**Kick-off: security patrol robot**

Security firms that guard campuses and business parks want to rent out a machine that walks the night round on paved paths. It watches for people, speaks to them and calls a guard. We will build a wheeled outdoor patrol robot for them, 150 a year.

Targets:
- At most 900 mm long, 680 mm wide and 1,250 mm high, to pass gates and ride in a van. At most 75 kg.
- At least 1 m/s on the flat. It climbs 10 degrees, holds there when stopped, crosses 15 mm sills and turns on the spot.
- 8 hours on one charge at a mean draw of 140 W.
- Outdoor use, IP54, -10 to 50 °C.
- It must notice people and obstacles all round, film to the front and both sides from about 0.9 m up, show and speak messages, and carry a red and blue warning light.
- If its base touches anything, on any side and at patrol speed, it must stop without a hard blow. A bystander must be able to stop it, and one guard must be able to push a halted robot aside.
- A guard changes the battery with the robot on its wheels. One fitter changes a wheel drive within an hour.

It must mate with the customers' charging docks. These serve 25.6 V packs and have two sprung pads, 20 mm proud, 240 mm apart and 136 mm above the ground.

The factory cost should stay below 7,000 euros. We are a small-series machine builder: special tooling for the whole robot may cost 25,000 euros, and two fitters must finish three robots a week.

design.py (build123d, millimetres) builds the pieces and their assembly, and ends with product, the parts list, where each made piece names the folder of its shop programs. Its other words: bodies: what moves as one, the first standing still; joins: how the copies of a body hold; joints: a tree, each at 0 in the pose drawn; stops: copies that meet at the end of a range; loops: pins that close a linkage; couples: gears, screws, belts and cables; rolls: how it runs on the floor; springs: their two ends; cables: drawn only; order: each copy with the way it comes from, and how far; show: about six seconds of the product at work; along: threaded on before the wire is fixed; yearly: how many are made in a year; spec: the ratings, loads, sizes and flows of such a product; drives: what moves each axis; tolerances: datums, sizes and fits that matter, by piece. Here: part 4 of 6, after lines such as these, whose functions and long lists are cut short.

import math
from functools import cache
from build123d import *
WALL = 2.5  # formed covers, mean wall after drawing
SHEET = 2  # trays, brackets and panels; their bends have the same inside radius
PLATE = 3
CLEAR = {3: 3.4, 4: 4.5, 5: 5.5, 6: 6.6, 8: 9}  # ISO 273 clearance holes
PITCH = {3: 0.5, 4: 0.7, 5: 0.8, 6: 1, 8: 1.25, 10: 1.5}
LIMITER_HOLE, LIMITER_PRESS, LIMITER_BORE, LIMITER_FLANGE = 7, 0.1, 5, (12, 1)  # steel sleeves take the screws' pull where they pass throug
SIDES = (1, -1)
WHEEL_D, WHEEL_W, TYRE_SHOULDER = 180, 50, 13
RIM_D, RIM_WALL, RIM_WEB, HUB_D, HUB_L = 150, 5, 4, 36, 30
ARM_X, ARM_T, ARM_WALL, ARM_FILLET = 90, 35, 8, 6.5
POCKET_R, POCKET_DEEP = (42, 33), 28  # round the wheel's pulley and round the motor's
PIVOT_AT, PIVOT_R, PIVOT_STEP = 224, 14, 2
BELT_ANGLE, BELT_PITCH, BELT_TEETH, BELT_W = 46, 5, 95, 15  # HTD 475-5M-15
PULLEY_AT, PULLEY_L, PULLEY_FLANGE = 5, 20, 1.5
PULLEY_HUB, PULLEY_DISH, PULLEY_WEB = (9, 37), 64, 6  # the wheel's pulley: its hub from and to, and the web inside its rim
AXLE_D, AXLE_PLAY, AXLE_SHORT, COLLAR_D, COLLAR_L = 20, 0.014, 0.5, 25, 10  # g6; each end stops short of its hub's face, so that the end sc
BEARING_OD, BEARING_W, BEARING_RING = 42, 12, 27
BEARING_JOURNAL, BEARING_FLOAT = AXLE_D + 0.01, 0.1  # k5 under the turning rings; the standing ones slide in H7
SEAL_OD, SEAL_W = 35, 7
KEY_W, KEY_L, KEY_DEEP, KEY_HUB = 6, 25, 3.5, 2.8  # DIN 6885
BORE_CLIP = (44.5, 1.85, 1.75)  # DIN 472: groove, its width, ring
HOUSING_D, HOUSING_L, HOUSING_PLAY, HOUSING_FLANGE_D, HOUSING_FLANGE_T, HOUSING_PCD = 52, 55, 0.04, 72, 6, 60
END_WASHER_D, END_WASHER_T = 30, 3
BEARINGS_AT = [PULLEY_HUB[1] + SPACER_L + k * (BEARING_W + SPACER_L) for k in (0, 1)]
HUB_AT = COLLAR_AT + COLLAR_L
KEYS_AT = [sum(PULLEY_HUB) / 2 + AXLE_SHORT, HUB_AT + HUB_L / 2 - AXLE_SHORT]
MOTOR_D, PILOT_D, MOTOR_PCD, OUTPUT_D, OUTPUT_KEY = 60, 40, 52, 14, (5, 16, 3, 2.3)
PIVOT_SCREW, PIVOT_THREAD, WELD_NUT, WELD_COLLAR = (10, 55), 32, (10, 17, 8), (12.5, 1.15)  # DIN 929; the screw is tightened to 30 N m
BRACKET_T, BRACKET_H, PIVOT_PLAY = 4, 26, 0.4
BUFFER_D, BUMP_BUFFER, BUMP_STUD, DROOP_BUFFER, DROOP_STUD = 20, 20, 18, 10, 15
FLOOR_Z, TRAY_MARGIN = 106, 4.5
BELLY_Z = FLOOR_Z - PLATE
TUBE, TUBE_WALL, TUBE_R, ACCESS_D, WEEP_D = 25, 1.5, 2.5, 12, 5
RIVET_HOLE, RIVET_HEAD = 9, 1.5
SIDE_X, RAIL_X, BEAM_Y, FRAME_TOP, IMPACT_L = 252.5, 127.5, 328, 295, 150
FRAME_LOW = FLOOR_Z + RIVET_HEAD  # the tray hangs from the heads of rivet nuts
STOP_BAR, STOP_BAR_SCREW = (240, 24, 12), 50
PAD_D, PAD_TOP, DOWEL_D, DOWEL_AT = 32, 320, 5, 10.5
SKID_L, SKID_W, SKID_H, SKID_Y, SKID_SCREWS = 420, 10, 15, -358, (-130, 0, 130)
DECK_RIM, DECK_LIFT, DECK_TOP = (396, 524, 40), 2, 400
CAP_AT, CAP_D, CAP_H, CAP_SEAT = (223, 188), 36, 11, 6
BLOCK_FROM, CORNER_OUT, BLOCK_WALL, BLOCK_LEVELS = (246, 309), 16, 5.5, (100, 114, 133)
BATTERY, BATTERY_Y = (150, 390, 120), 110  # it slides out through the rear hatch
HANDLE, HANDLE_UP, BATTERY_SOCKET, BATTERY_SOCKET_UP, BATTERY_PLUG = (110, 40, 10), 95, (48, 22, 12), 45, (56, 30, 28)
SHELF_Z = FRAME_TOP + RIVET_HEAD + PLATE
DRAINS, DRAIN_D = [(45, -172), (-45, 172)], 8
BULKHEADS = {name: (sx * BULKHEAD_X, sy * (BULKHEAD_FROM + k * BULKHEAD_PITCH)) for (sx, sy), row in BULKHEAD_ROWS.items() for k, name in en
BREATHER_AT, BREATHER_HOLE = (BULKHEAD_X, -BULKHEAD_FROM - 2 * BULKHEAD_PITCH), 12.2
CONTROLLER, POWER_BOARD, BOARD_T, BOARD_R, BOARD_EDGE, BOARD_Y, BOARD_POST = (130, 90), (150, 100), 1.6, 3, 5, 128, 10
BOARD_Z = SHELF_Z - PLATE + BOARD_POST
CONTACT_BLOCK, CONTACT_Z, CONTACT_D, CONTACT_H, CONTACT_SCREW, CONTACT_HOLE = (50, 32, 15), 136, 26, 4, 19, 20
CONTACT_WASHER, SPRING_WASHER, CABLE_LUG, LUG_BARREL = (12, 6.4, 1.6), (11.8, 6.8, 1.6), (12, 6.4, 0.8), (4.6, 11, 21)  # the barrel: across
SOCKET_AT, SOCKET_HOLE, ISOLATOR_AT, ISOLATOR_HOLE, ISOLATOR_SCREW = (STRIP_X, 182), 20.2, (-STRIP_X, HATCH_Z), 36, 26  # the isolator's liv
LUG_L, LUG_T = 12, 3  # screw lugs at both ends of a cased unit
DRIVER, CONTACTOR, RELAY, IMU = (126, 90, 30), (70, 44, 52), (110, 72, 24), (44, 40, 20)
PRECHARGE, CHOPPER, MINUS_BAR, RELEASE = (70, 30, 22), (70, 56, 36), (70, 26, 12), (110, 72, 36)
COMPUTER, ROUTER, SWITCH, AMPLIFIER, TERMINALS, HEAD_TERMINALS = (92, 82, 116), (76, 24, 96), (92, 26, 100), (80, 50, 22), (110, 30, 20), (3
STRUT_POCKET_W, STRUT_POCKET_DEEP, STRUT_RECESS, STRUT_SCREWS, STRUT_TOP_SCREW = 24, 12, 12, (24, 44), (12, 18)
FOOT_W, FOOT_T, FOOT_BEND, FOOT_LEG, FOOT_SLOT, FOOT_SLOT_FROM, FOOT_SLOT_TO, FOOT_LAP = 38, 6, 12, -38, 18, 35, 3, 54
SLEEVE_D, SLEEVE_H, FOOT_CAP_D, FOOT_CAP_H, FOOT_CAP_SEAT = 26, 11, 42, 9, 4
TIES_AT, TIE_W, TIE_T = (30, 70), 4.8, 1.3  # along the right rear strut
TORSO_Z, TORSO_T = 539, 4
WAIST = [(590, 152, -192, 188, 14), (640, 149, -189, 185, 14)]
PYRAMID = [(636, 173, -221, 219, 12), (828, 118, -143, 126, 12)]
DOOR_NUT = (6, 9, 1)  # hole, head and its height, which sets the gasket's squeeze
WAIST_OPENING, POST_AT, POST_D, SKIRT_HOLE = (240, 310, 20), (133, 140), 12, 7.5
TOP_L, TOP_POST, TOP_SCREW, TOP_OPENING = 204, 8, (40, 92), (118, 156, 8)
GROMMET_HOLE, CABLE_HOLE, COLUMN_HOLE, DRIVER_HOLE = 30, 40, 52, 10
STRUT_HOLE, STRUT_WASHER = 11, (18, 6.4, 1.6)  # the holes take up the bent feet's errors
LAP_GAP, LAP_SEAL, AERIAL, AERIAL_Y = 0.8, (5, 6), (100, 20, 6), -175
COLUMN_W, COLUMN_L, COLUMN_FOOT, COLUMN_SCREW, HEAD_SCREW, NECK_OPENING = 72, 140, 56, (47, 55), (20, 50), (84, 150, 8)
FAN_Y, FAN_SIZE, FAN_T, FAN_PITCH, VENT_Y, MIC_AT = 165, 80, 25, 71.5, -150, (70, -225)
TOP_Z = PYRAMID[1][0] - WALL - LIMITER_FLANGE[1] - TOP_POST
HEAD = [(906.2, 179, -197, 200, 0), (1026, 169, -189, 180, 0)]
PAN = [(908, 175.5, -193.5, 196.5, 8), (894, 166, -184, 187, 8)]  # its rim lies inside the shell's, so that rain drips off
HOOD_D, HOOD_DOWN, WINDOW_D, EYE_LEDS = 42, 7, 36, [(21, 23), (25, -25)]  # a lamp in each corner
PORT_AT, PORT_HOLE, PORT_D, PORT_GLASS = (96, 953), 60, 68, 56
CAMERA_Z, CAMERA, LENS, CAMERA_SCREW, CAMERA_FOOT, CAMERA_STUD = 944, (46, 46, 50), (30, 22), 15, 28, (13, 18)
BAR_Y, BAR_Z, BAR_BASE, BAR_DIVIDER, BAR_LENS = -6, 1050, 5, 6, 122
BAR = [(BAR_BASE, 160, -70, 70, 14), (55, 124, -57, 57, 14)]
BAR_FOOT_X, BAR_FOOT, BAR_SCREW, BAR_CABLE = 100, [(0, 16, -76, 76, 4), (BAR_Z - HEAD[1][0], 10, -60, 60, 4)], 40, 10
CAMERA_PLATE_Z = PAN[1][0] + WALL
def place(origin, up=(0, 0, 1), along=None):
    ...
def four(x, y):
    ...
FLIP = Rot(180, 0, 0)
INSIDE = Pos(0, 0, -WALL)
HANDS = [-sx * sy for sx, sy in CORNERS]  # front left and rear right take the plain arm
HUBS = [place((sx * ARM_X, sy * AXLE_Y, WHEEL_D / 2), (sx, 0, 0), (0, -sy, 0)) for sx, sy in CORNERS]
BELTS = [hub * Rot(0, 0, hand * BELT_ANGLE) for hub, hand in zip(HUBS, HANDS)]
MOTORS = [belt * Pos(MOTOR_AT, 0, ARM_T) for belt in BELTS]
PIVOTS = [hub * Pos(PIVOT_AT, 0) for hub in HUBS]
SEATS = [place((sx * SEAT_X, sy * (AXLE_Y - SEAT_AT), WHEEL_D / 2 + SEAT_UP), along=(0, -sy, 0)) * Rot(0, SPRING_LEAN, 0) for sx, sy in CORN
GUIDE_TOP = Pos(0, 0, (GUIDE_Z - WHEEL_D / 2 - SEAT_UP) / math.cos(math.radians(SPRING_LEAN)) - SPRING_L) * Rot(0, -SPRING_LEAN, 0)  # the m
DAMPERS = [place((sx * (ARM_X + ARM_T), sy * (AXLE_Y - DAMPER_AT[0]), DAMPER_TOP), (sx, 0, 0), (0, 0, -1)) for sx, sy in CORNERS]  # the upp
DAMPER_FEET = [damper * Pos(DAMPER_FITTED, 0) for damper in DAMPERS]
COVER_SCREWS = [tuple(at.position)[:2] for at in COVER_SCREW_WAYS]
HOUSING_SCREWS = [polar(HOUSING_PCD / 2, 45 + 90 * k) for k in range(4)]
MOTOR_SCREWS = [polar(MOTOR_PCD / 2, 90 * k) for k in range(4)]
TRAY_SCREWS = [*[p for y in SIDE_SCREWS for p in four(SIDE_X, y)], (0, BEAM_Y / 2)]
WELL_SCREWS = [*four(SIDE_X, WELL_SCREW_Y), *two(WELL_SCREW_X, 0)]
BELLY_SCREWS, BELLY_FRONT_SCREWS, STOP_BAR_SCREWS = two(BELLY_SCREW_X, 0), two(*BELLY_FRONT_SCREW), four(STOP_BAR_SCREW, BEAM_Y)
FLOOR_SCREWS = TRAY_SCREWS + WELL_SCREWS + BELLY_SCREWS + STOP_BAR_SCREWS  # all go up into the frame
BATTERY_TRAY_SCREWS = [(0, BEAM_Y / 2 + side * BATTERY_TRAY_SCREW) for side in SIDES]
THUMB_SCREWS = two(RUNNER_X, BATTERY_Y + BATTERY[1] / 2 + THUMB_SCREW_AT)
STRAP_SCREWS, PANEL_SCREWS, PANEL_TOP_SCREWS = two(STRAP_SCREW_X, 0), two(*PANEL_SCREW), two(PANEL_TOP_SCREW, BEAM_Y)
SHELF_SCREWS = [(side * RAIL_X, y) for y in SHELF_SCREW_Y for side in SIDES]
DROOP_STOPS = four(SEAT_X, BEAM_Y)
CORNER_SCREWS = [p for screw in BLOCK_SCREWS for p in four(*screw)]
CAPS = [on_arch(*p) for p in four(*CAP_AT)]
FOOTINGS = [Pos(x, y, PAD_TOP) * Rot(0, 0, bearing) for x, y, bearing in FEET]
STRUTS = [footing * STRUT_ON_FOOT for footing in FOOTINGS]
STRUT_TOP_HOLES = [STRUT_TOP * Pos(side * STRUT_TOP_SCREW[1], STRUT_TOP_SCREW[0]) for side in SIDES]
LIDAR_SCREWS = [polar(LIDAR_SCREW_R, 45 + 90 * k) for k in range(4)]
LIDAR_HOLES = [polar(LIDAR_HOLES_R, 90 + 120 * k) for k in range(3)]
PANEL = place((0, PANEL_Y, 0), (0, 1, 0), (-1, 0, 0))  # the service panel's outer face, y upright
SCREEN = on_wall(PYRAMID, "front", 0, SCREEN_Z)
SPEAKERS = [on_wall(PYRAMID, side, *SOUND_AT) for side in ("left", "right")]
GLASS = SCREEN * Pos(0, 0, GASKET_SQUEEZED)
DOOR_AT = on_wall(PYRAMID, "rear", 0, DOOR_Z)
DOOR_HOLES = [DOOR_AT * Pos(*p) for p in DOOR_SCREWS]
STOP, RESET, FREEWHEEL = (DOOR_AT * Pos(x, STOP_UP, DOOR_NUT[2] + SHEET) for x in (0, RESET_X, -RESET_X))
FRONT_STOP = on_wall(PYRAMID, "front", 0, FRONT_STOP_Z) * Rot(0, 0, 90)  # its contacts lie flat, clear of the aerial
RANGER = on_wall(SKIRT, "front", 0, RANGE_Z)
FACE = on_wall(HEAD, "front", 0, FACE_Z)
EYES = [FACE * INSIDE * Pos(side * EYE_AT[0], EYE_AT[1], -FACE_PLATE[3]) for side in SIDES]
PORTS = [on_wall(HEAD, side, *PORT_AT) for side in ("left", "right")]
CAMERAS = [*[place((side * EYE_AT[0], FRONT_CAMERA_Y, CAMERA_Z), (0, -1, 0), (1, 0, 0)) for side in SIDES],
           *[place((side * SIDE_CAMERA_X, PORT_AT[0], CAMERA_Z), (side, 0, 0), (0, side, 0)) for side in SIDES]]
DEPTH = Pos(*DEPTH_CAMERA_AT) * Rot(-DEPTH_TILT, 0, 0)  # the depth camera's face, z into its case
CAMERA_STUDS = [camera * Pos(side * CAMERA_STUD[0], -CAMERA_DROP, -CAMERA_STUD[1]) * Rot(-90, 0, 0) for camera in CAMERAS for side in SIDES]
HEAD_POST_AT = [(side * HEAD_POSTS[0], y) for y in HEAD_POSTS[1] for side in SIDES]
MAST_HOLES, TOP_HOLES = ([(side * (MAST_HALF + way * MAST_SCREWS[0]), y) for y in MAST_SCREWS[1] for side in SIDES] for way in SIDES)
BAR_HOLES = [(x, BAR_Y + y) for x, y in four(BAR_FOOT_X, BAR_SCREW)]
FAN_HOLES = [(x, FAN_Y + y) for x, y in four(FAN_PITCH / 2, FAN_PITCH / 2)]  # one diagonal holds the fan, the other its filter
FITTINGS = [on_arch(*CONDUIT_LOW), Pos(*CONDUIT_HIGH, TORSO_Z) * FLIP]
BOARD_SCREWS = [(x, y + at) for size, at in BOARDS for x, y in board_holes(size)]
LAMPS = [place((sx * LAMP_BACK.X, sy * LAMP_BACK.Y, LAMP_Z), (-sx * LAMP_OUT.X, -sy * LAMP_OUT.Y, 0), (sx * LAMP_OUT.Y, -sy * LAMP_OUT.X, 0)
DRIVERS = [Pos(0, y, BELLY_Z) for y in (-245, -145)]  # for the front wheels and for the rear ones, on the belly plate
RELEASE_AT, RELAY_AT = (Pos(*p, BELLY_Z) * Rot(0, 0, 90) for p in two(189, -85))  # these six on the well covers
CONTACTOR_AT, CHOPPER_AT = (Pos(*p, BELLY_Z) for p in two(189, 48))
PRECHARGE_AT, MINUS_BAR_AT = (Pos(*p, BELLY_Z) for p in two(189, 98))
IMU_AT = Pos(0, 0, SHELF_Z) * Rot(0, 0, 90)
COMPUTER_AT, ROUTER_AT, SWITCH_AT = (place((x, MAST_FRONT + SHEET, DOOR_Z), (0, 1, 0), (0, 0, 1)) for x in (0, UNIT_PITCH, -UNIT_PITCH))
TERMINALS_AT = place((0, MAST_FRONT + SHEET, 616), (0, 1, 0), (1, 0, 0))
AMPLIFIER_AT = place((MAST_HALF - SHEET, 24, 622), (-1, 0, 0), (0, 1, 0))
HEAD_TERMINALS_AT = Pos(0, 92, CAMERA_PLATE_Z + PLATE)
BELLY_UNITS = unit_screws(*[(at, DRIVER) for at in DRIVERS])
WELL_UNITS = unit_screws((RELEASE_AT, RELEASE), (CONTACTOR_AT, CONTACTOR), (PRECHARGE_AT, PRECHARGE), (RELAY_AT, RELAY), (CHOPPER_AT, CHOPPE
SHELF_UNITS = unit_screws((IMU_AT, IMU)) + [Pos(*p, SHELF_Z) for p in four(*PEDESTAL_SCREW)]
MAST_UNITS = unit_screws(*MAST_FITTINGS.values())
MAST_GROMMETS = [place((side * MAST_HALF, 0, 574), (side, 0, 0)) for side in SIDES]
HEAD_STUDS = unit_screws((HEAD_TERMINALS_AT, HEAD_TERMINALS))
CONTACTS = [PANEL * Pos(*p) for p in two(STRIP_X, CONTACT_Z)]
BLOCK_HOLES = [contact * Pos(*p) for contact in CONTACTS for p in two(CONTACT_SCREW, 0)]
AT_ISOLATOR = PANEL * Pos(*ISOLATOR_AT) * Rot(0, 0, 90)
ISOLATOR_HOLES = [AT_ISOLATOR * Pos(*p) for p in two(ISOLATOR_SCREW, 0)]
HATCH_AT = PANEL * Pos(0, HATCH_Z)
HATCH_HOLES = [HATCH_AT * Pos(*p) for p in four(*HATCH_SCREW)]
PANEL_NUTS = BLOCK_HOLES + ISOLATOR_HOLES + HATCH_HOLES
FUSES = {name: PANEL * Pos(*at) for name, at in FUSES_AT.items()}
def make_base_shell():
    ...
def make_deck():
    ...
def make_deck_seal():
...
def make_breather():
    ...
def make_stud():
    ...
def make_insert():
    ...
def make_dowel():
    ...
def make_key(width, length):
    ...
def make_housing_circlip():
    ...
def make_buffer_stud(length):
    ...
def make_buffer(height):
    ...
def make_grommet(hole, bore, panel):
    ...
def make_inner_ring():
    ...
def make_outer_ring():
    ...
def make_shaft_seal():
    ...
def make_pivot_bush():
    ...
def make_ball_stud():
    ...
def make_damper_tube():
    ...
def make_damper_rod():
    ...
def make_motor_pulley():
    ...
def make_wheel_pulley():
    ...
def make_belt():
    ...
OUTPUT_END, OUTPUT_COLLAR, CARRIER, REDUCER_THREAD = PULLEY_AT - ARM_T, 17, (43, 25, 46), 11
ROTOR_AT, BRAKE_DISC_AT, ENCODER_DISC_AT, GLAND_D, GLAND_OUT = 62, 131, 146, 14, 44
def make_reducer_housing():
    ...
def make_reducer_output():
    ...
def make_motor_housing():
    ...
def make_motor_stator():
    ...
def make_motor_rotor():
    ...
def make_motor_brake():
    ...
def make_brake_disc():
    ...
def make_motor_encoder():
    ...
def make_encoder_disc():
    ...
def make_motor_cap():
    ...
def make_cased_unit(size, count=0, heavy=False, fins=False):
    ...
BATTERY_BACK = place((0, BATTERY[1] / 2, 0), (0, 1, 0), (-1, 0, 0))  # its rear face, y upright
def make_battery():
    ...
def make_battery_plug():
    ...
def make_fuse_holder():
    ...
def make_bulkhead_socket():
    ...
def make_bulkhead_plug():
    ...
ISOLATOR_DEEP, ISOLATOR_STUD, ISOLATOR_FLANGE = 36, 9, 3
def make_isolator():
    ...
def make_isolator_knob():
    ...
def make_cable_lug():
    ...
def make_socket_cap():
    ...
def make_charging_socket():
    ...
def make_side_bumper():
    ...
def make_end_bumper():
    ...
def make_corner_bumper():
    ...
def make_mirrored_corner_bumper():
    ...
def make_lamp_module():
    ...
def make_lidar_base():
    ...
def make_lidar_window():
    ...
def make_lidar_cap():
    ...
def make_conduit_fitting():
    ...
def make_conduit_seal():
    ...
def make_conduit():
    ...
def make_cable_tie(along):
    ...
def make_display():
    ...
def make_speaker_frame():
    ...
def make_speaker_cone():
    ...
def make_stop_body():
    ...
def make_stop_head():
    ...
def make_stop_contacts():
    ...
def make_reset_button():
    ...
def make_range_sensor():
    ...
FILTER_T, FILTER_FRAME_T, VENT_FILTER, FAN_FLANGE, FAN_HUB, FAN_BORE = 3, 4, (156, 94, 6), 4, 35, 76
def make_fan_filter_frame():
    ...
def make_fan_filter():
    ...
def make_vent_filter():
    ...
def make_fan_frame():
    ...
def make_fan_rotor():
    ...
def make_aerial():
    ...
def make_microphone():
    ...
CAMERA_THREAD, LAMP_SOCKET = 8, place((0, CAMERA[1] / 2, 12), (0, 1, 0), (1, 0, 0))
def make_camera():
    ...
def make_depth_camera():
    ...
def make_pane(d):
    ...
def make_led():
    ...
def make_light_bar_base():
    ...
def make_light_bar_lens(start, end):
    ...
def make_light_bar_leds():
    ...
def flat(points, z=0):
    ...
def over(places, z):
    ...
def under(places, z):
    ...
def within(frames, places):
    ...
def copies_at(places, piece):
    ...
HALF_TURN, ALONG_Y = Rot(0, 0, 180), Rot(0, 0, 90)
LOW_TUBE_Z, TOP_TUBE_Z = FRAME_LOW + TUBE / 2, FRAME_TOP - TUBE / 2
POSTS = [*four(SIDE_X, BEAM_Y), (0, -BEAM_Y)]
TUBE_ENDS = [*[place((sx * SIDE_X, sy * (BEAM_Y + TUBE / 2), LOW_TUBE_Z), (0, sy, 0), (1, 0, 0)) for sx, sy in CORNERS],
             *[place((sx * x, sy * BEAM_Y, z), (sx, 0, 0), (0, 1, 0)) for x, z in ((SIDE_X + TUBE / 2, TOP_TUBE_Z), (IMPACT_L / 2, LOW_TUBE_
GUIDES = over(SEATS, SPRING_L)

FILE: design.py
GUIDE_TOPS = within(GUIDES, [GUIDE_TOP])
AT_TOP_PLATE, AT_COLUMN = TOP_Z + PLATE, TOP_Z + PLATE + SHEET
AT_SOCKET, AT_BATTERY = PANEL * Pos(*SOCKET_AT, -SHEET), Pos(0, BATTERY_Y, BATTERY_Z)
AT_BATTERY_PLUG = AT_BATTERY * BATTERY_BACK * Pos(0, BATTERY_SOCKET_UP)
AT_LIDAR, AT_FAN, AT_BAR = Pos(0, 0, DECK_TOP + PLATE), Pos(0, FAN_Y, MAST_Z), Pos(0, BAR_Y, BAR_Z)
BUMP_STOPS = [seat * FLIP for seat in SEATS]
AT_BULKHEADS = {name: place((x, y, SHELF_Z - PLATE), (0, 0, -1), (-x, 0, 0)) for name, (x, y) in BULKHEADS.items()}
AT_BREATHER, AT_AERIAL = Pos(*BREATHER_AT, SHELF_Z - PLATE) * FLIP, Pos(0, AERIAL_Y, WAIST[1][0] + SHEET)
SLEEVED = FOOT_T + SLEEVE_H
# A contact's first nut only holds it in its block; the second clamps the lug on the first, metal to metal
FIRST_NUTS = under(CONTACTS, CONTACT_WASHER[2] + SPRING_WASHER[2])
CONTACT_LUGS = [nut * Pos(0, 0, NUT[6][2]) * HALF_TURN for nut in FIRST_NUTS]
CONTACT_NUTS = FIRST_NUTS + over(CONTACT_LUGS, CABLE_LUG[2] + SPRING_WASHER[2])

if __name__ == "__main__":
    m4x8, m4x12, m6x20, m4_nut = make_button_screw(4, 8), make_button_screw(4, 12), make_button_screw(6, 20), make_clinch_nut(4)
    assembly = Compound(children=[
        *copies_at([Pos(side * SIDE_X, 0, LOW_TUBE_Z) * ALONG_Y for side in SIDES], make_side_rail()),  # Side rail
        Pos(0, 0, LOW_TUBE_Z) * make_cross_tube(),  # Cross tube-1
        Pos(0, BEAM_Y / 2, LOW_TUBE_Z) * ALONG_Y * make_battery_rail(),  # Battery rail-1
        *copies_at([Pos(0, -side * BEAM_Y, LOW_TUBE_Z) for side in SIDES], make_impact_beam()),  # Impact beam
        *copies_at([Pos(x, y, (LOW_TUBE_Z + TOP_TUBE_Z) / 2) * Rot(0, 90, 0) for x, y in POSTS], make_frame_post()),  # Frame post
        *copies_at([Pos(0, -side * BEAM_Y, TOP_TUBE_Z) for side in SIDES], make_top_beam()),  # Top beam
        *copies_at([Pos(side * RAIL_X, 0, TOP_TUBE_Z) * ALONG_Y for side in SIDES], make_top_rail()),  # Top rail
        *copies_at(FOOTINGS, make_strut_pad()),  # Strut pad
        *copies_at([place((side * ARM_X, 0, WHEEL_D / 2), (side, 0, 0), (0, side, 0)) for side in SIDES], make_pivot_bracket()),  # Pivot bracket
        *copies_at([top * Rot(0, 0, -90 * hand) for top, hand in zip(GUIDE_TOPS, HANDS)], make_spring_plate()),  # Spring plate
        *copies_at(DAMPERS, make_damper_lug()),  # Damper lug
        *copies_at(over(CAPS, -WALL), make_shell_tab()),  # Shell tab
        *copies_at(flat(STRAP_SCREWS, FRAME_LOW + TUBE) + flat(SHELF_SCREWS + PANEL_TOP_SCREWS, FRAME_TOP) + under(flat(FLOOR_SCREWS, FRAME_LOW), 0), make_rivet_nut()),  # Rivet nut
        *copies_at(TUBE_ENDS, make_tube_plug()),  # Tube plug
        *copies_at(GUIDES, make_spring_guide()),  # Spring guide
        *copies_at(over(GUIDE_TOPS, BRACKET_T), make_cap_screw(6, 16)),  # Guide screw
        *copies_at(SEATS, make_spring()),  # Spring
        *copies_at(DAMPERS + DAMPER_FEET, make_ball_stud()),  # Damper stud
        *copies_at(DAMPERS, make_damper_tube()),  # Damper tube
        *copies_at(within(DAMPER_FEET, [HALF_TURN]), make_damper_rod()),  # Damper rod
        *copies_at(HUBS[::3], make_swing_arm()),  # Swing arm
        *copies_at(HUBS[1:3], make_mirrored_swing_arm()),  # Mirrored swing arm
        *copies_at(over(PIVOTS, ARM_T), make_pivot_bush()),  # Outer pivot bush
        *copies_at(under(PIVOTS, -PIVOT_STEP), make_pivot_bush()),  # Inner pivot bush
        *copies_at(over(PIVOTS, CHEEKS[0]), make_pivot_sleeve()),  # Pivot sleeve
        *copies_at(over(PIVOTS, CHEEKS[1] + BRACKET_T), make_cap_screw(*PIVOT_SCREW)),  # Pivot screw
        *copies_at(under(PIVOTS, BRACKET_T - CHEEKS[0]), make_weld_nut()),  # Pivot nut
        *copies_at(BUMP_STOPS, make_buffer_stud(BUMP_STUD)),  # Bump stop stud
        *copies_at(BUMP_STOPS, make_buffer(BUMP_BUFFER)),  # Bump stop rubber
        *copies_at(over(BELTS, POCKET_DEEP), make_bearing_housing()),  # Bearing housing
        *copies_at(within(BELTS, flat(HOUSING_SCREWS, ARM_T + HOUSING_FLANGE_T)), make_cap_screw(4, 12)),  # Housing screw, thread lock
        *copies_at(over(BELTS, BEARINGS_AT[0]), make_outer_ring()),  # Inboard bearing outer ring
        *copies_at(over(BELTS, BEARINGS_AT[0]), make_inner_ring()),  # Inboard bearing inner ring
        *copies_at(over(BELTS, BEARINGS_AT[1]), make_outer_ring()),  # Outboard bearing outer ring
        *copies_at(over(BELTS, BEARINGS_AT[1]), make_inner_ring()),  # Outboard bearing inner ring
        *copies_at(over(BELTS, BEARINGS_AT[0] - BEARING_FLOAT - BORE_CLIP[2]), make_housing_circlip()),  # Housing circlip
        *copies_at(over(BELTS, POCKET_DEEP + HOUSING_L - SEAL_W), make_shaft_seal()),  # Axle seal
        *copies_at(BELTS, make_axle()),  # Axle

        *copies_at(over(BELTS, BEARINGS_AT[0] + BEARING_W) + over(BELTS, PULLEY_HUB[1]), make_axle_spacer()),  # Axle spacer
        *copies_at([belt * Pos(AXLE_D / 2 - KEY_DEEP, 0, z) for z in KEYS_AT for belt in BELTS], make_key(KEY_W, KEY_L)),  # Axle key
        *copies_at(BELTS, make_wheel_pulley()),  # Wheel pulley
        *copies_at(under(BELTS, END_WASHER_T - PULLEY_HUB[0]), make_button_screw(8, 16)),  # Axle screw, thread lock
        *copies_at(over(BELTS, HUB_AT), make_wheel_rim()),  # Wheel rim
        *copies_at(over(BELTS, HUB_AT), make_tyre()),  # Tyre
        *copies_at(over(BELTS, HUB_AT + HUB_L) + under(BELTS, -PULLEY_HUB[0]), make_wheel_washer()),  # Wheel washer
        *copies_at(over(BELTS, HUB_AT + HUB_L + END_WASHER_T), make_cap_screw(8, 16)),  # Wheel screw, thread lock
        *copies_at(MOTORS, make_reducer_housing()),  # Reducer housing
        *copies_at(MOTORS, make_reducer_output()),  # Reducer output
        *copies_at(MOTORS, make_motor_housing()),  # Motor housing
        *copies_at(MOTORS, make_motor_stator()),  # Motor stator
        *copies_at(MOTORS, make_motor_rotor()),  # Motor rotor
        *copies_at(MOTORS, make_motor_brake()),  # Motor brake
        *copies_at(over(MOTORS, BRAKE_DISC_AT), make_brake_disc()),  # Brake disc
        *copies_at(MOTORS, make_motor_encoder()),  # Motor encoder
        *copies_at(over(MOTORS, ENCODER_DISC_AT), make_encoder_disc()),  # Encoder disc
        *copies_at(MOTORS, make_motor_cap()),  # Motor cap
        *copies_at(within(MOTORS, under(flat(MOTOR_SCREWS), ARM_T - POCKET_DEEP)), ring(10, 5.3, 1)),  # Motor washer
        *copies_at(within(MOTORS, under(flat(MOTOR_SCREWS), ARM_T - POCKET_DEEP + 1)), make_cap_screw(5, 16)),  # Motor screw, thread lock
        *copies_at(within(MOTORS, [Pos(OUTPUT_D / 2 - OUTPUT_KEY[2], 0, OUTPUT_END + PULLEY_L / 2)]), make_key(*OUTPUT_KEY[:2])),  # Motor key
        *copies_at(over(MOTORS, OUTPUT_END), make_motor_pulley()),  # Motor pulley
        *copies_at(under(MOTORS, -OUTPUT_END), ring(20, CLEAR[5], 1.5)),  # Pulley washer
        *copies_at(under(MOTORS, 1.5 - OUTPUT_END), make_button_screw(5, 12)),  # Pulley screw, thread lock
        *copies_at(over(BELTS, PULLEY_AT + (PULLEY_L - BELT_W) / 2), make_belt()),  # Belt
        *copies_at(BELTS, make_belt_cover()),  # Belt cover
        *copies_at(within(BELTS, under(flat(COVER_SCREWS), SHEET)), m4x8),  # Belt cover screw
        Pos(0, 0, FLOOR_Z) * make_chassis_tray(),  # Chassis tray-1
        *copies_at(flat(CORNER_SCREWS + BELLY_FRONT_SCREWS, FLOOR_Z), m4_nut),  # Tray nut
        *copies_at(under(flat(TRAY_SCREWS, BELLY_Z), 0), m6x20),  # Tray screw, thread lock
        *copies_at([Pos(0, 0, BELLY_Z - SHEET / 2) * Rot(0, turn, 0) for turn in (0, 180)], make_well_cover()),  # Well cover
        *copies_at(under(flat(WELL_SCREWS, BELLY_Z), SHEET), m6x20),  # Outer well screw, thread lock
        Pos(0, 0, BELLY_Z) * make_belly_plate(),  # Belly plate-1
        *copies_at(under(flat(BELLY_SCREWS, BELLY_Z), PLATE), m6x20),  # Belly screw, thread lock
        *copies_at(under(flat(BELLY_FRONT_SCREWS, BELLY_Z), PLATE), m4x8),  # Inner well screw, thread lock
        *copies_at(under(WELL_UNITS, SHEET) + under(BELLY_UNITS, PLATE), m4_nut),  # Unit nut
        *copies_at([turn * Pos(0, BEAM_Y, BELLY_Z) for turn in (HALF_TURN, Pos())], make_stop_bar()),  # Stop bar
        *copies_at(under(flat(STOP_BAR_SCREWS, BELLY_Z), STOP_BAR[2]), make_button_screw(6, 30)),  # Stop bar screw, thread lock
        *copies_at(under(flat(DROOP_STOPS, BELLY_Z), 0), make_buffer_stud(DROOP_STUD)),  # Droop stop stud
        *copies_at(under(flat(DROOP_STOPS, BELLY_Z), 0), make_buffer(DROOP_BUFFER)),  # Droop stop rubber
        Pos(0, SKID_Y, BELLY_Z) * make_skid_bar(),  # Skid bar-1
        *copies_at([Pos(x, SKID_Y, FLOOR_Z) for x in SKID_SCREWS], m4x12),  # Skid screw
        Pos(0, 0, BATTERY_TRAY_Z) * make_battery_tray(),  # Battery tray-1
        *copies_at(flat(BATTERY_TRAY_SCREWS, BATTERY_TRAY_Z + SHEET) + under(flat(THUMB_SCREWS, BATTERY_TRAY_Z), 0), make_clinch_nut(6)),  # Battery tray nut
        *copies_at(under(flat(BATTERY_TRAY_SCREWS, BATTERY_TRAY_Z), TUBE_WALL), make_cap_screw(6, 8)),  # Battery tray screw, thread lock
        Pos(0, 0, STRAP_Z + STRAP_H - SHEET) * make_battery_pad(),  # Battery pad-1
        AT_BATTERY * make_battery(),  # Battery-1
        AT_BATTERY_PLUG * make_battery_plug(),  # Battery plug-1
        *copies_at(flat(THUMB_SCREWS, BATTERY_Z), make_thumb_screw()),  # Thumb screw
        Pos(0, 0, STRAP_Z) * make_battery_strap(),  # Battery strap-1
        *copies_at(flat(STRAP_SCREWS, STRAP_Z + SHEET), make_cap_screw(6, 20)),  # Strap screw
        HATCH_AT * make_battery_hatch(),  # Battery hatch-1
        *copies_at(over(HATCH_HOLES, SHEET), m4x8),  # Hatch screw, thread lock
        *copies_at(DRIVERS, make_cased_unit(DRIVER, 10, fins=True)),  # Motor driver
        CONTACTOR_AT * make_cased_unit(CONTACTOR, 1, heavy=True),  # Contactor-1
        PRECHARGE_AT * make_cased_unit(PRECHARGE, 4),  # Precharge unit-1
        CHOPPER_AT * make_cased_unit(CHOPPER, heavy=True, fins=True),  # Brake chopper-1
        MINUS_BAR_AT * make_cased_unit(MINUS_BAR, heavy=True),  # Minus bar-1
        RELAY_AT * make_cased_unit(RELAY, 9),  # Safety relay-1
        RELEASE_AT * make_cased_unit(RELEASE, 3),  # Brake release unit-1
        *copies_at(over(WELL_UNITS + BELLY_UNITS, LUG_T), m4x8),  # Unit screw
        Pos() * make_service_panel(),  # Service panel-1
        *copies_at(under(flat(PANEL_SCREWS, BELLY_Z), 0), m4x8),  # Panel screw
        *copies_at(flat(PANEL_TOP_SCREWS, FRAME_TOP + RIVET_HEAD + SHEET), m6x20),  # Panel top screw
        *copies_at(under(PANEL_NUTS, SHEET) + flat(PANEL_SCREWS, FLOOR_Z + SHEET), m4_nut),  # Panel nut
        FUSES["Main"] * make_fuse_holder(),  # Main fuse-1
        FUSES["Charge"] * make_fuse_holder(),  # Charge fuse-1
        FUSES["Supply"] * make_fuse_holder(),  # Supply fuse-1
        *copies_at(under(FUSES.values(), SHEET), hexagon_nut(22, 27, 5)),  # Fuse holder nut
        *copies_at(CONTACTS, make_contact_block()),  # Contact block
        *copies_at(over(BLOCK_HOLES, CONTACT_BLOCK[2]), make_button_screw(4, 20)),  # Contact block screw
        *copies_at(over(CONTACTS, CONTACT_BLOCK[2]), make_charging_contact()),  # Charging contact
        *copies_at(under(CONTACTS, 0), ring(*CONTACT_WASHER)),  # Contact washer
        *copies_at(under(CONTACT_NUTS, 0), make_spring_washer()),  # Contact spring washer
        *copies_at(CONTACT_NUTS, make_nut(6)),  # Contact nut
        *copies_at(CONTACT_LUGS, make_cable_lug()),  # Contact lug
        AT_SOCKET * make_charging_socket(),  # Charging socket-1
        AT_SOCKET * Pos(0, 0, SHEET) * hexagon_nut(20, 23, 2),  # Charging socket nut-1
        AT_SOCKET * make_socket_cap(),  # Charging socket cap-1
        AT_ISOLATOR * make_isolator(),  # Isolator-1
        AT_ISOLATOR * Pos(0, 0, ISOLATOR_FLANGE) * make_isolator_knob(),  # Isolator knob-1
        *copies_at(over(ISOLATOR_HOLES, ISOLATOR_FLANGE), m4x8),  # Isolator screw
        Pos(0, 0, SHELF_Z) * make_electronics_tray(),  # Electronics tray-1
        *copies_at(under(SHELF_UNITS, PLATE), m4_nut),  # Electronics tray nut
        *copies_at(flat(BOARD_SCREWS, SHELF_Z - PLATE), make_standoff(3, BOARD_POST)),  # Board standoff
        *copies_at(AT_BULKHEADS.values(), make_bulkhead_socket()),  # Bulkhead socket
        *copies_at(under(AT_BULKHEADS.values(), PLATE), hexagon_nut(16, 19, 3)),  # Bulkhead nut
        *copies_at(AT_BULKHEADS.values(), make_bulkhead_plug()),  # Bulkhead plug
        AT_BREATHER * make_breather(),  # Breather-1
        AT_BREATHER * Pos(0, 0, -PLATE) * FLIP * hexagon_nut(12, 18, 5),  # Gland lock nut-1
        *copies_at(flat(DRAINS, SHELF_Z), make_drain_valve()),  # Drain valve
        Pos(0, 0, SHELF_Z) * make_bay_gasket(),  # Bay gasket-1
        *copies_at(flat(SHELF_SCREWS, SHELF_Z), make_cap_screw(6, 20)),  # Electronics tray screw
        Pos(0, -BOARD_Y, BOARD_Z) * make_controller_board(),  # Controller board-1
        Pos(0, BOARD_Y, BOARD_Z) * make_power_board(),  # Power board-1
        *copies_at(flat(BOARD_SCREWS, BOARD_Z + BOARD_T), make_button_screw(3, 8)),  # Board screw
        IMU_AT * make_cased_unit(IMU, 1),  # Inertial sensor-1
        Pos(0, 0, SHELF_Z) * make_lidar_pedestal(),  # Lidar pedestal-1
        *copies_at(under(flat(LIDAR_SCREWS, DECK_TOP - WALL), SHEET), m4_nut),  # Pedestal nut
        *copies_at(over(SHELF_UNITS[:2], LUG_T) + over(SHELF_UNITS[2:], SHEET), m4x8),  # Pedestal screw
        Pos() * make_base_shell(),  # Base shell-1
        *copies_at([HALF_TURN, Pos()], make_corner_lens()),  # Corner lens
        *copies_at([HALF_TURN, Pos()], make_mirrored_corner_lens()),  # Mirrored corner lens
        *copies_at(LAMPS, make_lamp_module()),  # Corner LED module
        *copies_at(CAPS, make_shell_cap()),  # Shell cap
        *copies_at(over(CAPS, CAP_SEAT), make_cap_screw(6, 16)),  # Shell cap screw
        *copies_at([HALF_TURN, Pos()], make_bumper_corner()),  # Bumper corner
        *copies_at([HALF_TURN, Pos()], make_mirrored_bumper_corner()),  # Mirrored bumper corner
        *copies_at(under(flat(CORNER_SCREWS, BLOCK_LEVELS[0]), 0), m4x8),  # Bumper corner screw
        *copies_at([Pos(), HALF_TURN], make_side_bumper()),  # Side safety edge
        *copies_at([HALF_TURN, Pos()], make_end_bumper()),  # End safety edge
        *copies_at([HALF_TURN, Pos()], make_corner_bumper()),  # Corner safety edge
        *copies_at([HALF_TURN, Pos()], make_mirrored_corner_bumper()),  # Mirrored corner safety edge
        *copies_at([Pos(), HALF_TURN], make_deck_seal()),  # Deck seal
        Pos() * make_deck(),  # Deck-1
        Pos(0, 0, DECK_TOP) * make_lidar_plate(),  # Lidar plate-1
        AT_LIDAR * make_lidar_base(),  # Lidar base-1
        AT_LIDAR * make_lidar_window(),  # Lidar window-1
        AT_LIDAR * make_lidar_cap(),  # Lidar cap-1
        *copies_at(under(flat(LIDAR_HOLES, DECK_TOP), 0), m4x8),  # Lidar screw
        *copies_at(flat(LIDAR_SCREWS, DECK_TOP + PLATE), m4x12),  # Lidar plate screw
        *copies_at(within(FOOTINGS, [Pos(-DOWEL_AT, 0, -DOWEL_DEEP)]), make_dowel()),  # Foot dowel
        *copies_at(FOOTINGS, make_strut_foot()),  # Strut foot
        *copies_at(STRUTS, make_strut()),  # Strut
        *copies_at(within(STRUTS, [Pos(0, y, -STRUT_POCKET_DEEP) for y in STRUT_SCREWS]), make_cap_screw(6, 12)),  # Strut screw, thread lock
        *copies_at(STRUTS, make_strut_cover()),  # Strut cover
        *copies_at(over(FOOTINGS, FOOT_T), make_foot_sleeve()),  # Foot sleeve
        *copies_at(over(FOOTINGS, SLEEVED), make_foot_cap()),  # Foot cap
        *copies_at(over(FOOTINGS, SLEEVED + FOOT_CAP_SEAT), make_button_screw(8, 35)),  # Foot screw, thread lock
        *copies_at(FITTINGS, make_conduit_fitting()),  # Conduit fitting
        *copies_at(under(FITTINGS[:1], WALL + 0.05) + under(FITTINGS[1:], TORSO_T), hexagon_nut(25, 32, 6)),  # Conduit lock nut
        Pos() * make_conduit(),  # Conduit-1
        Pos() * make_conduit_seal(),  # Conduit seal-1
        Pos() * make_cable_tie(TIES_AT[0]),  # Lower cable tie-1
        Pos() * make_cable_tie(TIES_AT[1]),  # Upper cable tie-1
        Pos(0, 0, TORSO_Z) * make_torso_plate(),  # Torso plate-1
        *copies_at(over(within(STRUTS, STRUT_TOP_HOLES), TORSO_T), ring(*STRUT_WASHER)),  # Torso plate washer
        *copies_at(over(within(STRUTS, STRUT_TOP_HOLES), TORSO_T + STRUT_WASHER[2]), make_cap_screw(6, 16)),  # Torso plate screw, thread lock
        Pos(0, 0, TORSO_Z) * make_skirt_seal(),  # Skirt seal-1
        Pos() * make_torso_frame(),  # Torso frame-1
        *copies_at(under(MAST_UNITS, SHEET) + flat(MAST_HOLES, MAST_Z + SHEET) + under(flat(TOP_HOLES, TOP_Z), SHEET), m4_nut),  # Torso frame nut
        *copies_at(under(flat(MAST_HOLES, TORSO_Z), 0), m4x8),  # Torso frame screw
        *copies_at(MAST_GROMMETS, make_grommet(GROMMET_HOLE, 24, SHEET)),  # Grommet
        COMPUTER_AT * make_cased_unit(COMPUTER, 8, fins=True),  # Computer-1
        AMPLIFIER_AT * make_cased_unit(AMPLIFIER, 5),  # Amplifier-1
        ROUTER_AT * make_cased_unit(ROUTER, 2),  # Router-1
        SWITCH_AT * make_cased_unit(SWITCH, 8),  # Network switch-1
        TERMINALS_AT * make_cased_unit(TERMINALS, 7),  # Terminal block-1
        *copies_at(over(MAST_UNITS, LUG_T), m4x8),  # Torso unit screw
        Pos(0, FAN_Y, TORSO_Z) * make_fan_filter_frame(),  # Fan filter frame-1
        Pos(0, FAN_Y, TORSO_Z) * make_fan_filter(),  # Fan filter-1
        *copies_at(under(flat(FAN_HOLES[1:3], TORSO_Z), FILTER_FRAME_T), m4x8),  # Filter screw
        Pos(0, VENT_Y, MAST_Z) * make_vent_filter(),  # Vent filter-1
        AT_FAN * make_fan_frame(),  # Fan frame-1
        AT_FAN * make_fan_rotor(),  # Fan rotor-1
        *copies_at(flat(FAN_HOLES[::3], MAST_Z + FAN_T), make_button_screw(4, 30)),  # Fan screw
        Pos(*MIC_AT, MAST_Z) * make_microphone(),  # Microphone-1
        *copies_at(flat(four(*POST_AT), MAST_Z), make_skirt_post()),  # Skirt post
        *copies_at(under(flat(four(*POST_AT), TORSO_Z), 0) + flat(four(*POST_AT), WAIST[1][0] + SHEET + LIMITER_FLANGE[1]), m4x12),  # Skirt post screw
        *copies_at(flat(four(*POST_AT), WAIST[1][0] + SHEET), make_limiter(WALL + SHEET)),  # Skirt sleeve
        Pos() * make_skirt(),  # Skirt-1
        RANGER * INSIDE * make_range_sensor(),  # Range sensor-1
        Pos(0, 0, WAIST[1][0]) * make_torso_floor(),  # Torso floor-1
        Pos(0, 0, WAIST[1][0] + SHEET) * make_pyramid_seal(),  # Pyramid seal-1
        AT_AERIAL * make_aerial(),  # Aerial-1
        Pos(0, 0, TOP_Z) * make_torso_top_plate(),  # Torso top plate-1
        *copies_at(under(flat(four(*COLUMN_SCREW), TOP_Z), 0), m4_nut),  # Top plate nut
        *copies_at(flat(four(*TOP_SCREW), TOP_Z), make_standoff(4, TOP_POST)),  # Top plate standoff
        *copies_at(flat(TOP_HOLES, AT_TOP_PLATE), m4x8),  # Top plate screw
        Pos() * make_pyramid_cover(),  # Pyramid cover-1
        *copies_at(under(flat(four(*TOP_SCREW), PYRAMID[1][0]), WALL) + under(flat(HEAD_POST_AT, PAN[1][0]), 0), make_limiter(WALL)),  # Cover sleeve
        *copies_at(flat(four(*TOP_SCREW), PYRAMID[1][0]), ring(12, 4.3, 1)),  # Pyramid washer
        *copies_at(flat(four(*TOP_SCREW), PYRAMID[1][0] + 1), m4x12),  # Pyramid screw
        SCREEN * make_screen_gasket(),  # Screen gasket-1
        GLASS * make_display(),  # Display-1
        SCREEN * Pos(0, 0, BEZEL_DEEP) * make_glass_gasket(),  # Glass gasket-1
        SCREEN * make_screen_bezel(),  # Screen bezel-1
        *copies_at(under(BEZEL_HOLES, WALL), make_button_screw(3, 8)),  # Bezel screw
        *copies_at(over(SPEAKERS, -WALL), make_speaker_frame()),  # Speaker frame
        *copies_at(over(SPEAKERS, -WALL), make_speaker_cone()),  # Speaker cone
        *copies_at(DOOR_HOLES, make_door_nut()),  # Door nut
        DOOR_AT * make_door_gasket(),  # Door gasket-1
        DOOR_AT * Pos(0, 0, DOOR_NUT[2]) * make_torso_door(),  # Torso door-1
        *copies_at(over(DOOR_HOLES, DOOR_NUT[2] + SHEET), m4x12),  # Door screw
        FRONT_STOP * INSIDE * make_stop_plate(),  # Stop plate-1
        *copies_at([STOP, FRONT_STOP], make_stop_body()),  # Emergency stop body
        *copies_at([STOP, FRONT_STOP], make_stop_head()),  # Emergency stop button
        *copies_at(under([STOP], SHEET) + under([FRONT_STOP], WALL + SHEET), ring(29, 22, 6)),  # Emergency stop nut
        *copies_at([STOP, FRONT_STOP], make_stop_contacts()),  # Emergency stop contacts
        RESET * make_reset_button(),  # Reset button-1
        RESET * Pos(0, 0, -SHEET) * FLIP * hexagon_nut(19, 22, 3),  # Reset button nut-1
        FREEWHEEL * make_reset_button(),  # Release button-1
        FREEWHEEL * Pos(0, 0, -SHEET) * FLIP * hexagon_nut(19, 22, 3),  # Release button nut-1
        Pos(0, 0, AT_TOP_PLATE) * make_neck_column(),  # Neck column-1
        *copies_at(under(flat(four(*HEAD_SCREW), CAMERA_PLATE_Z), SHEET), m4_nut),  # Column nut
        *copies_at(flat(four(*COLUMN_SCREW), AT_COLUMN), m4x8),  # Column screw
        Pos(0, 0, PYRAMID[1][0]) * make_neck_gasket(),  # Neck gasket-1
        Pos() * make_neck_cover(),  # Neck cover-1
        Pos() * make_head_floor(),  # Head floor-1
        Pos() * make_depth_camera_holder(),  # Depth camera holder-1
        DEPTH * make_depth_camera(),  # Depth camera-1
        Pos(0, 0, CAMERA_PLATE_Z) * make_camera_plate(),  # Camera plate-1
        *copies_at(flat(four(*HEAD_SCREW), CAMERA_PLATE_Z + PLATE), m4x8),  # Camera plate screw
        *copies_at(flat([(0, 0)], AT_TOP_PLATE) + flat([(0, 0)], CAMERA_PLATE_Z + PLATE), make_grommet(CABLE_HOLE, 32, PLATE)),  # Neck grommet
        *copies_at(over(CAMERA_STUDS + HEAD_STUDS, -PLATE), make_stud()),  # Camera stud
        *copies_at(CAMERAS, make_camera_bracket()),  # Camera bracket
        HEAD_TERMINALS_AT * make_cased_unit(HEAD_TERMINALS, 2),  # Head terminal block-1
        *copies_at(over(CAMERA_STUDS, SHEET) + over(HEAD_STUDS, LUG_T), make_nut(4)),  # Camera nut
        CAMERAS[0] * make_camera(),  # Thermal camera-1
        *copies_at(CAMERAS[1:], make_camera()),  # Camera
        *copies_at(within(CAMERAS, under(flat([(CAMERA_SCREW, 0), (-CAMERA_SCREW, 0)]), SHEET)), m4x8),  # Camera screw
        Pos() * make_head_shell(),  # Head shell-1
        Pos() * make_head_seal(),  # Head seal-1
        *copies_at(flat(HEAD_POST_AT, CAMERA_PLATE_Z + PLATE), make_head_post()),  # Head post
        *copies_at(under(flat(HEAD_POST_AT, CAMERA_PLATE_Z + PLATE), 0), make_insert()),  # Head post insert
        *copies_at(under(flat(HEAD_POST_AT, PAN[1][0]), LIMITER_FLANGE[1]), m4x12),  # Head screw
        FACE * INSIDE * make_face_plate(),  # Face plate-1
        *copies_at(EYES, make_eye_bezel()),  # Eye bezel
        EYES[0] * Pos(0, -HOOD_DOWN, WINDOW_SEAT) * make_pane(WINDOW_D),  # Thermal window-1
        EYES[1] * Pos(0, -HOOD_DOWN, WINDOW_SEAT) * make_pane(WINDOW_D),  # Front window-1
        *copies_at(within(EYES, flat(EYE_LED_AT, -EYE_T - 1)), make_led()),  # Eye LED
        *copies_at(PORTS, make_port_bezel()),  # Port bezel
        *copies_at(over(PORTS, PORT_PROUD - WINDOW_T), make_pane(PORT_GLASS)),  # Port window
        *copies_at([Pos(side * BAR_FOOT_X, BAR_Y, HEAD[1][0]) for side in SIDES], make_light_bar_foot()),  # Light bar foot
        AT_BAR * make_light_bar_base(),  # Light bar base-1
        AT_BAR * make_light_bar_leds(),  # Light bar lamps-1
        AT_BAR * HALF_TURN * make_light_bar_lens(BAR_DIVIDER, BAR_LENS),  # Red light bar lens-1
        AT_BAR * make_light_bar_lens(BAR_DIVIDER, BAR_LENS),  # Blue light bar lens-1
        AT_BAR * make_light_bar_lens(-BAR_DIVIDER, BAR_DIVIDER),  # Light bar divider-1
        AT_BAR * make_light_bar_lens(BAR_LENS, BAR[0][1]),  # Left light bar end-1
        AT_BAR * HALF_TURN * make_light_bar_lens(BAR_LENS, BAR[0][1]),  # Right light bar end-1
        *copies_at(under(flat(BAR_HOLES, HEAD[1][0]), WALL), make_button_screw(5, 35)),  # Light bar screw
    ])


# ---------------------------------------------------------------- Product


def made(name, material, finish, **more):
    return {name: {"folder": name.lower().replace(" ", "_"), "material": material, "finish": finish, **more}}


def standard(size, *names):
    """Screws and nuts are stainless, for the weather."""
    return {name: {"bought": size, **({"finish": "stainless steel"} if size.startswith("ISO") else {})} for name in names}


def bought(name, sold_as, material, finish, grams, threads=(), **more):
    return {name: {"bought": sold_as, "material": material, "finish": finish, "grams": grams, **({"threads": list(threads)} if threads else {}), **more}}


def thread(male, d, start, end, at=(0, 0), pitch=None):
    return {"male": male, "d": d, "pitch": pitch or PITCH[d], "from": [*at, start], "to": [*at, end]}


def each(name, count, first=1):
    return [f"{name}-{k}" for k in range(first, first + count)]


def point(at, x=0, y=0, z=0):
    return [round(v, 2) for v in (at * Pos(x, y, z)).position]


def way(at, x=0, y=0, z=1):
    return [round(v, 5) for v in (at * Pos(x, y, z)).position - at.position]


STEEL, ALLOY, SHEET_ALLOY = "mild steel S235", "aluminium 6061-T6", "aluminium 5052-H32"
WHITE, BLACK, BLUE, DYED_BLACK = "#f2f2f0 paint", "black paint", "#3c9fd8 anodised aluminium", "#1c1c1e anodised aluminium"
FAN_FILTER = "fan filter 80 x 80 with washable foam"
GEARMOTOR = "brushless servo motor 24 V 200 W 3000 rpm 0.64 N m, with built-on planetary reducer 10:1, spring brake 0.32 N m and encoder of 1024 lines, IP65"
DAMPER = "oil damper 6/15, stroke 60, 185 extended, 200 N s/m both ways, with ball studs M6"
LIDAR = "lidar scanner, 16 channels, 360 degrees, 12 V 10 W, Ethernet, IP67"
LIGHT_BAR = "warning lamp unit 320 x 140 with red and blue LEDs, 12 V 18 W, IP66"

STOP_BUTTON = "emergency stop button, mushroom head 40, for a 22.3 hole, 2 NC, IP65"
RESET_BUTTON = "stainless push button M19, momentary, 5 A, IP65"
RELEASE_BUTTON = "stainless push button M19 with yellow face, momentary, 5 A, IP65"
CHARGING_SOCKET = "round panel socket M20 with screw cap and potted leads, 2 pins of 10 A and 2 pilot pins, IP67"
ISOLATOR = "battery isolator switch 48 V 100 A, flange mount, IP67"
SPEAKER = "waterproof loudspeaker 66 x 36, 4 ohm, 5 W"
FAN = "case fan 80 x 25, ribbed frame, 12 V 2 W"
BUMP_STOP, DROOP_STOP = "rubber foot with stud 20 x 20, M6 x 18, 16 kg", "rubber foot with stud 20 x 10, M6 x 15, 17 kg"
BUSH = "flanged plain bush 18 x 20 x 12, flange 26, plastic"
CAMERA_THREADS = [thread(False, 4, 0, CAMERA_THREAD, (side * CAMERA_SCREW, 0)) for side in SIDES]
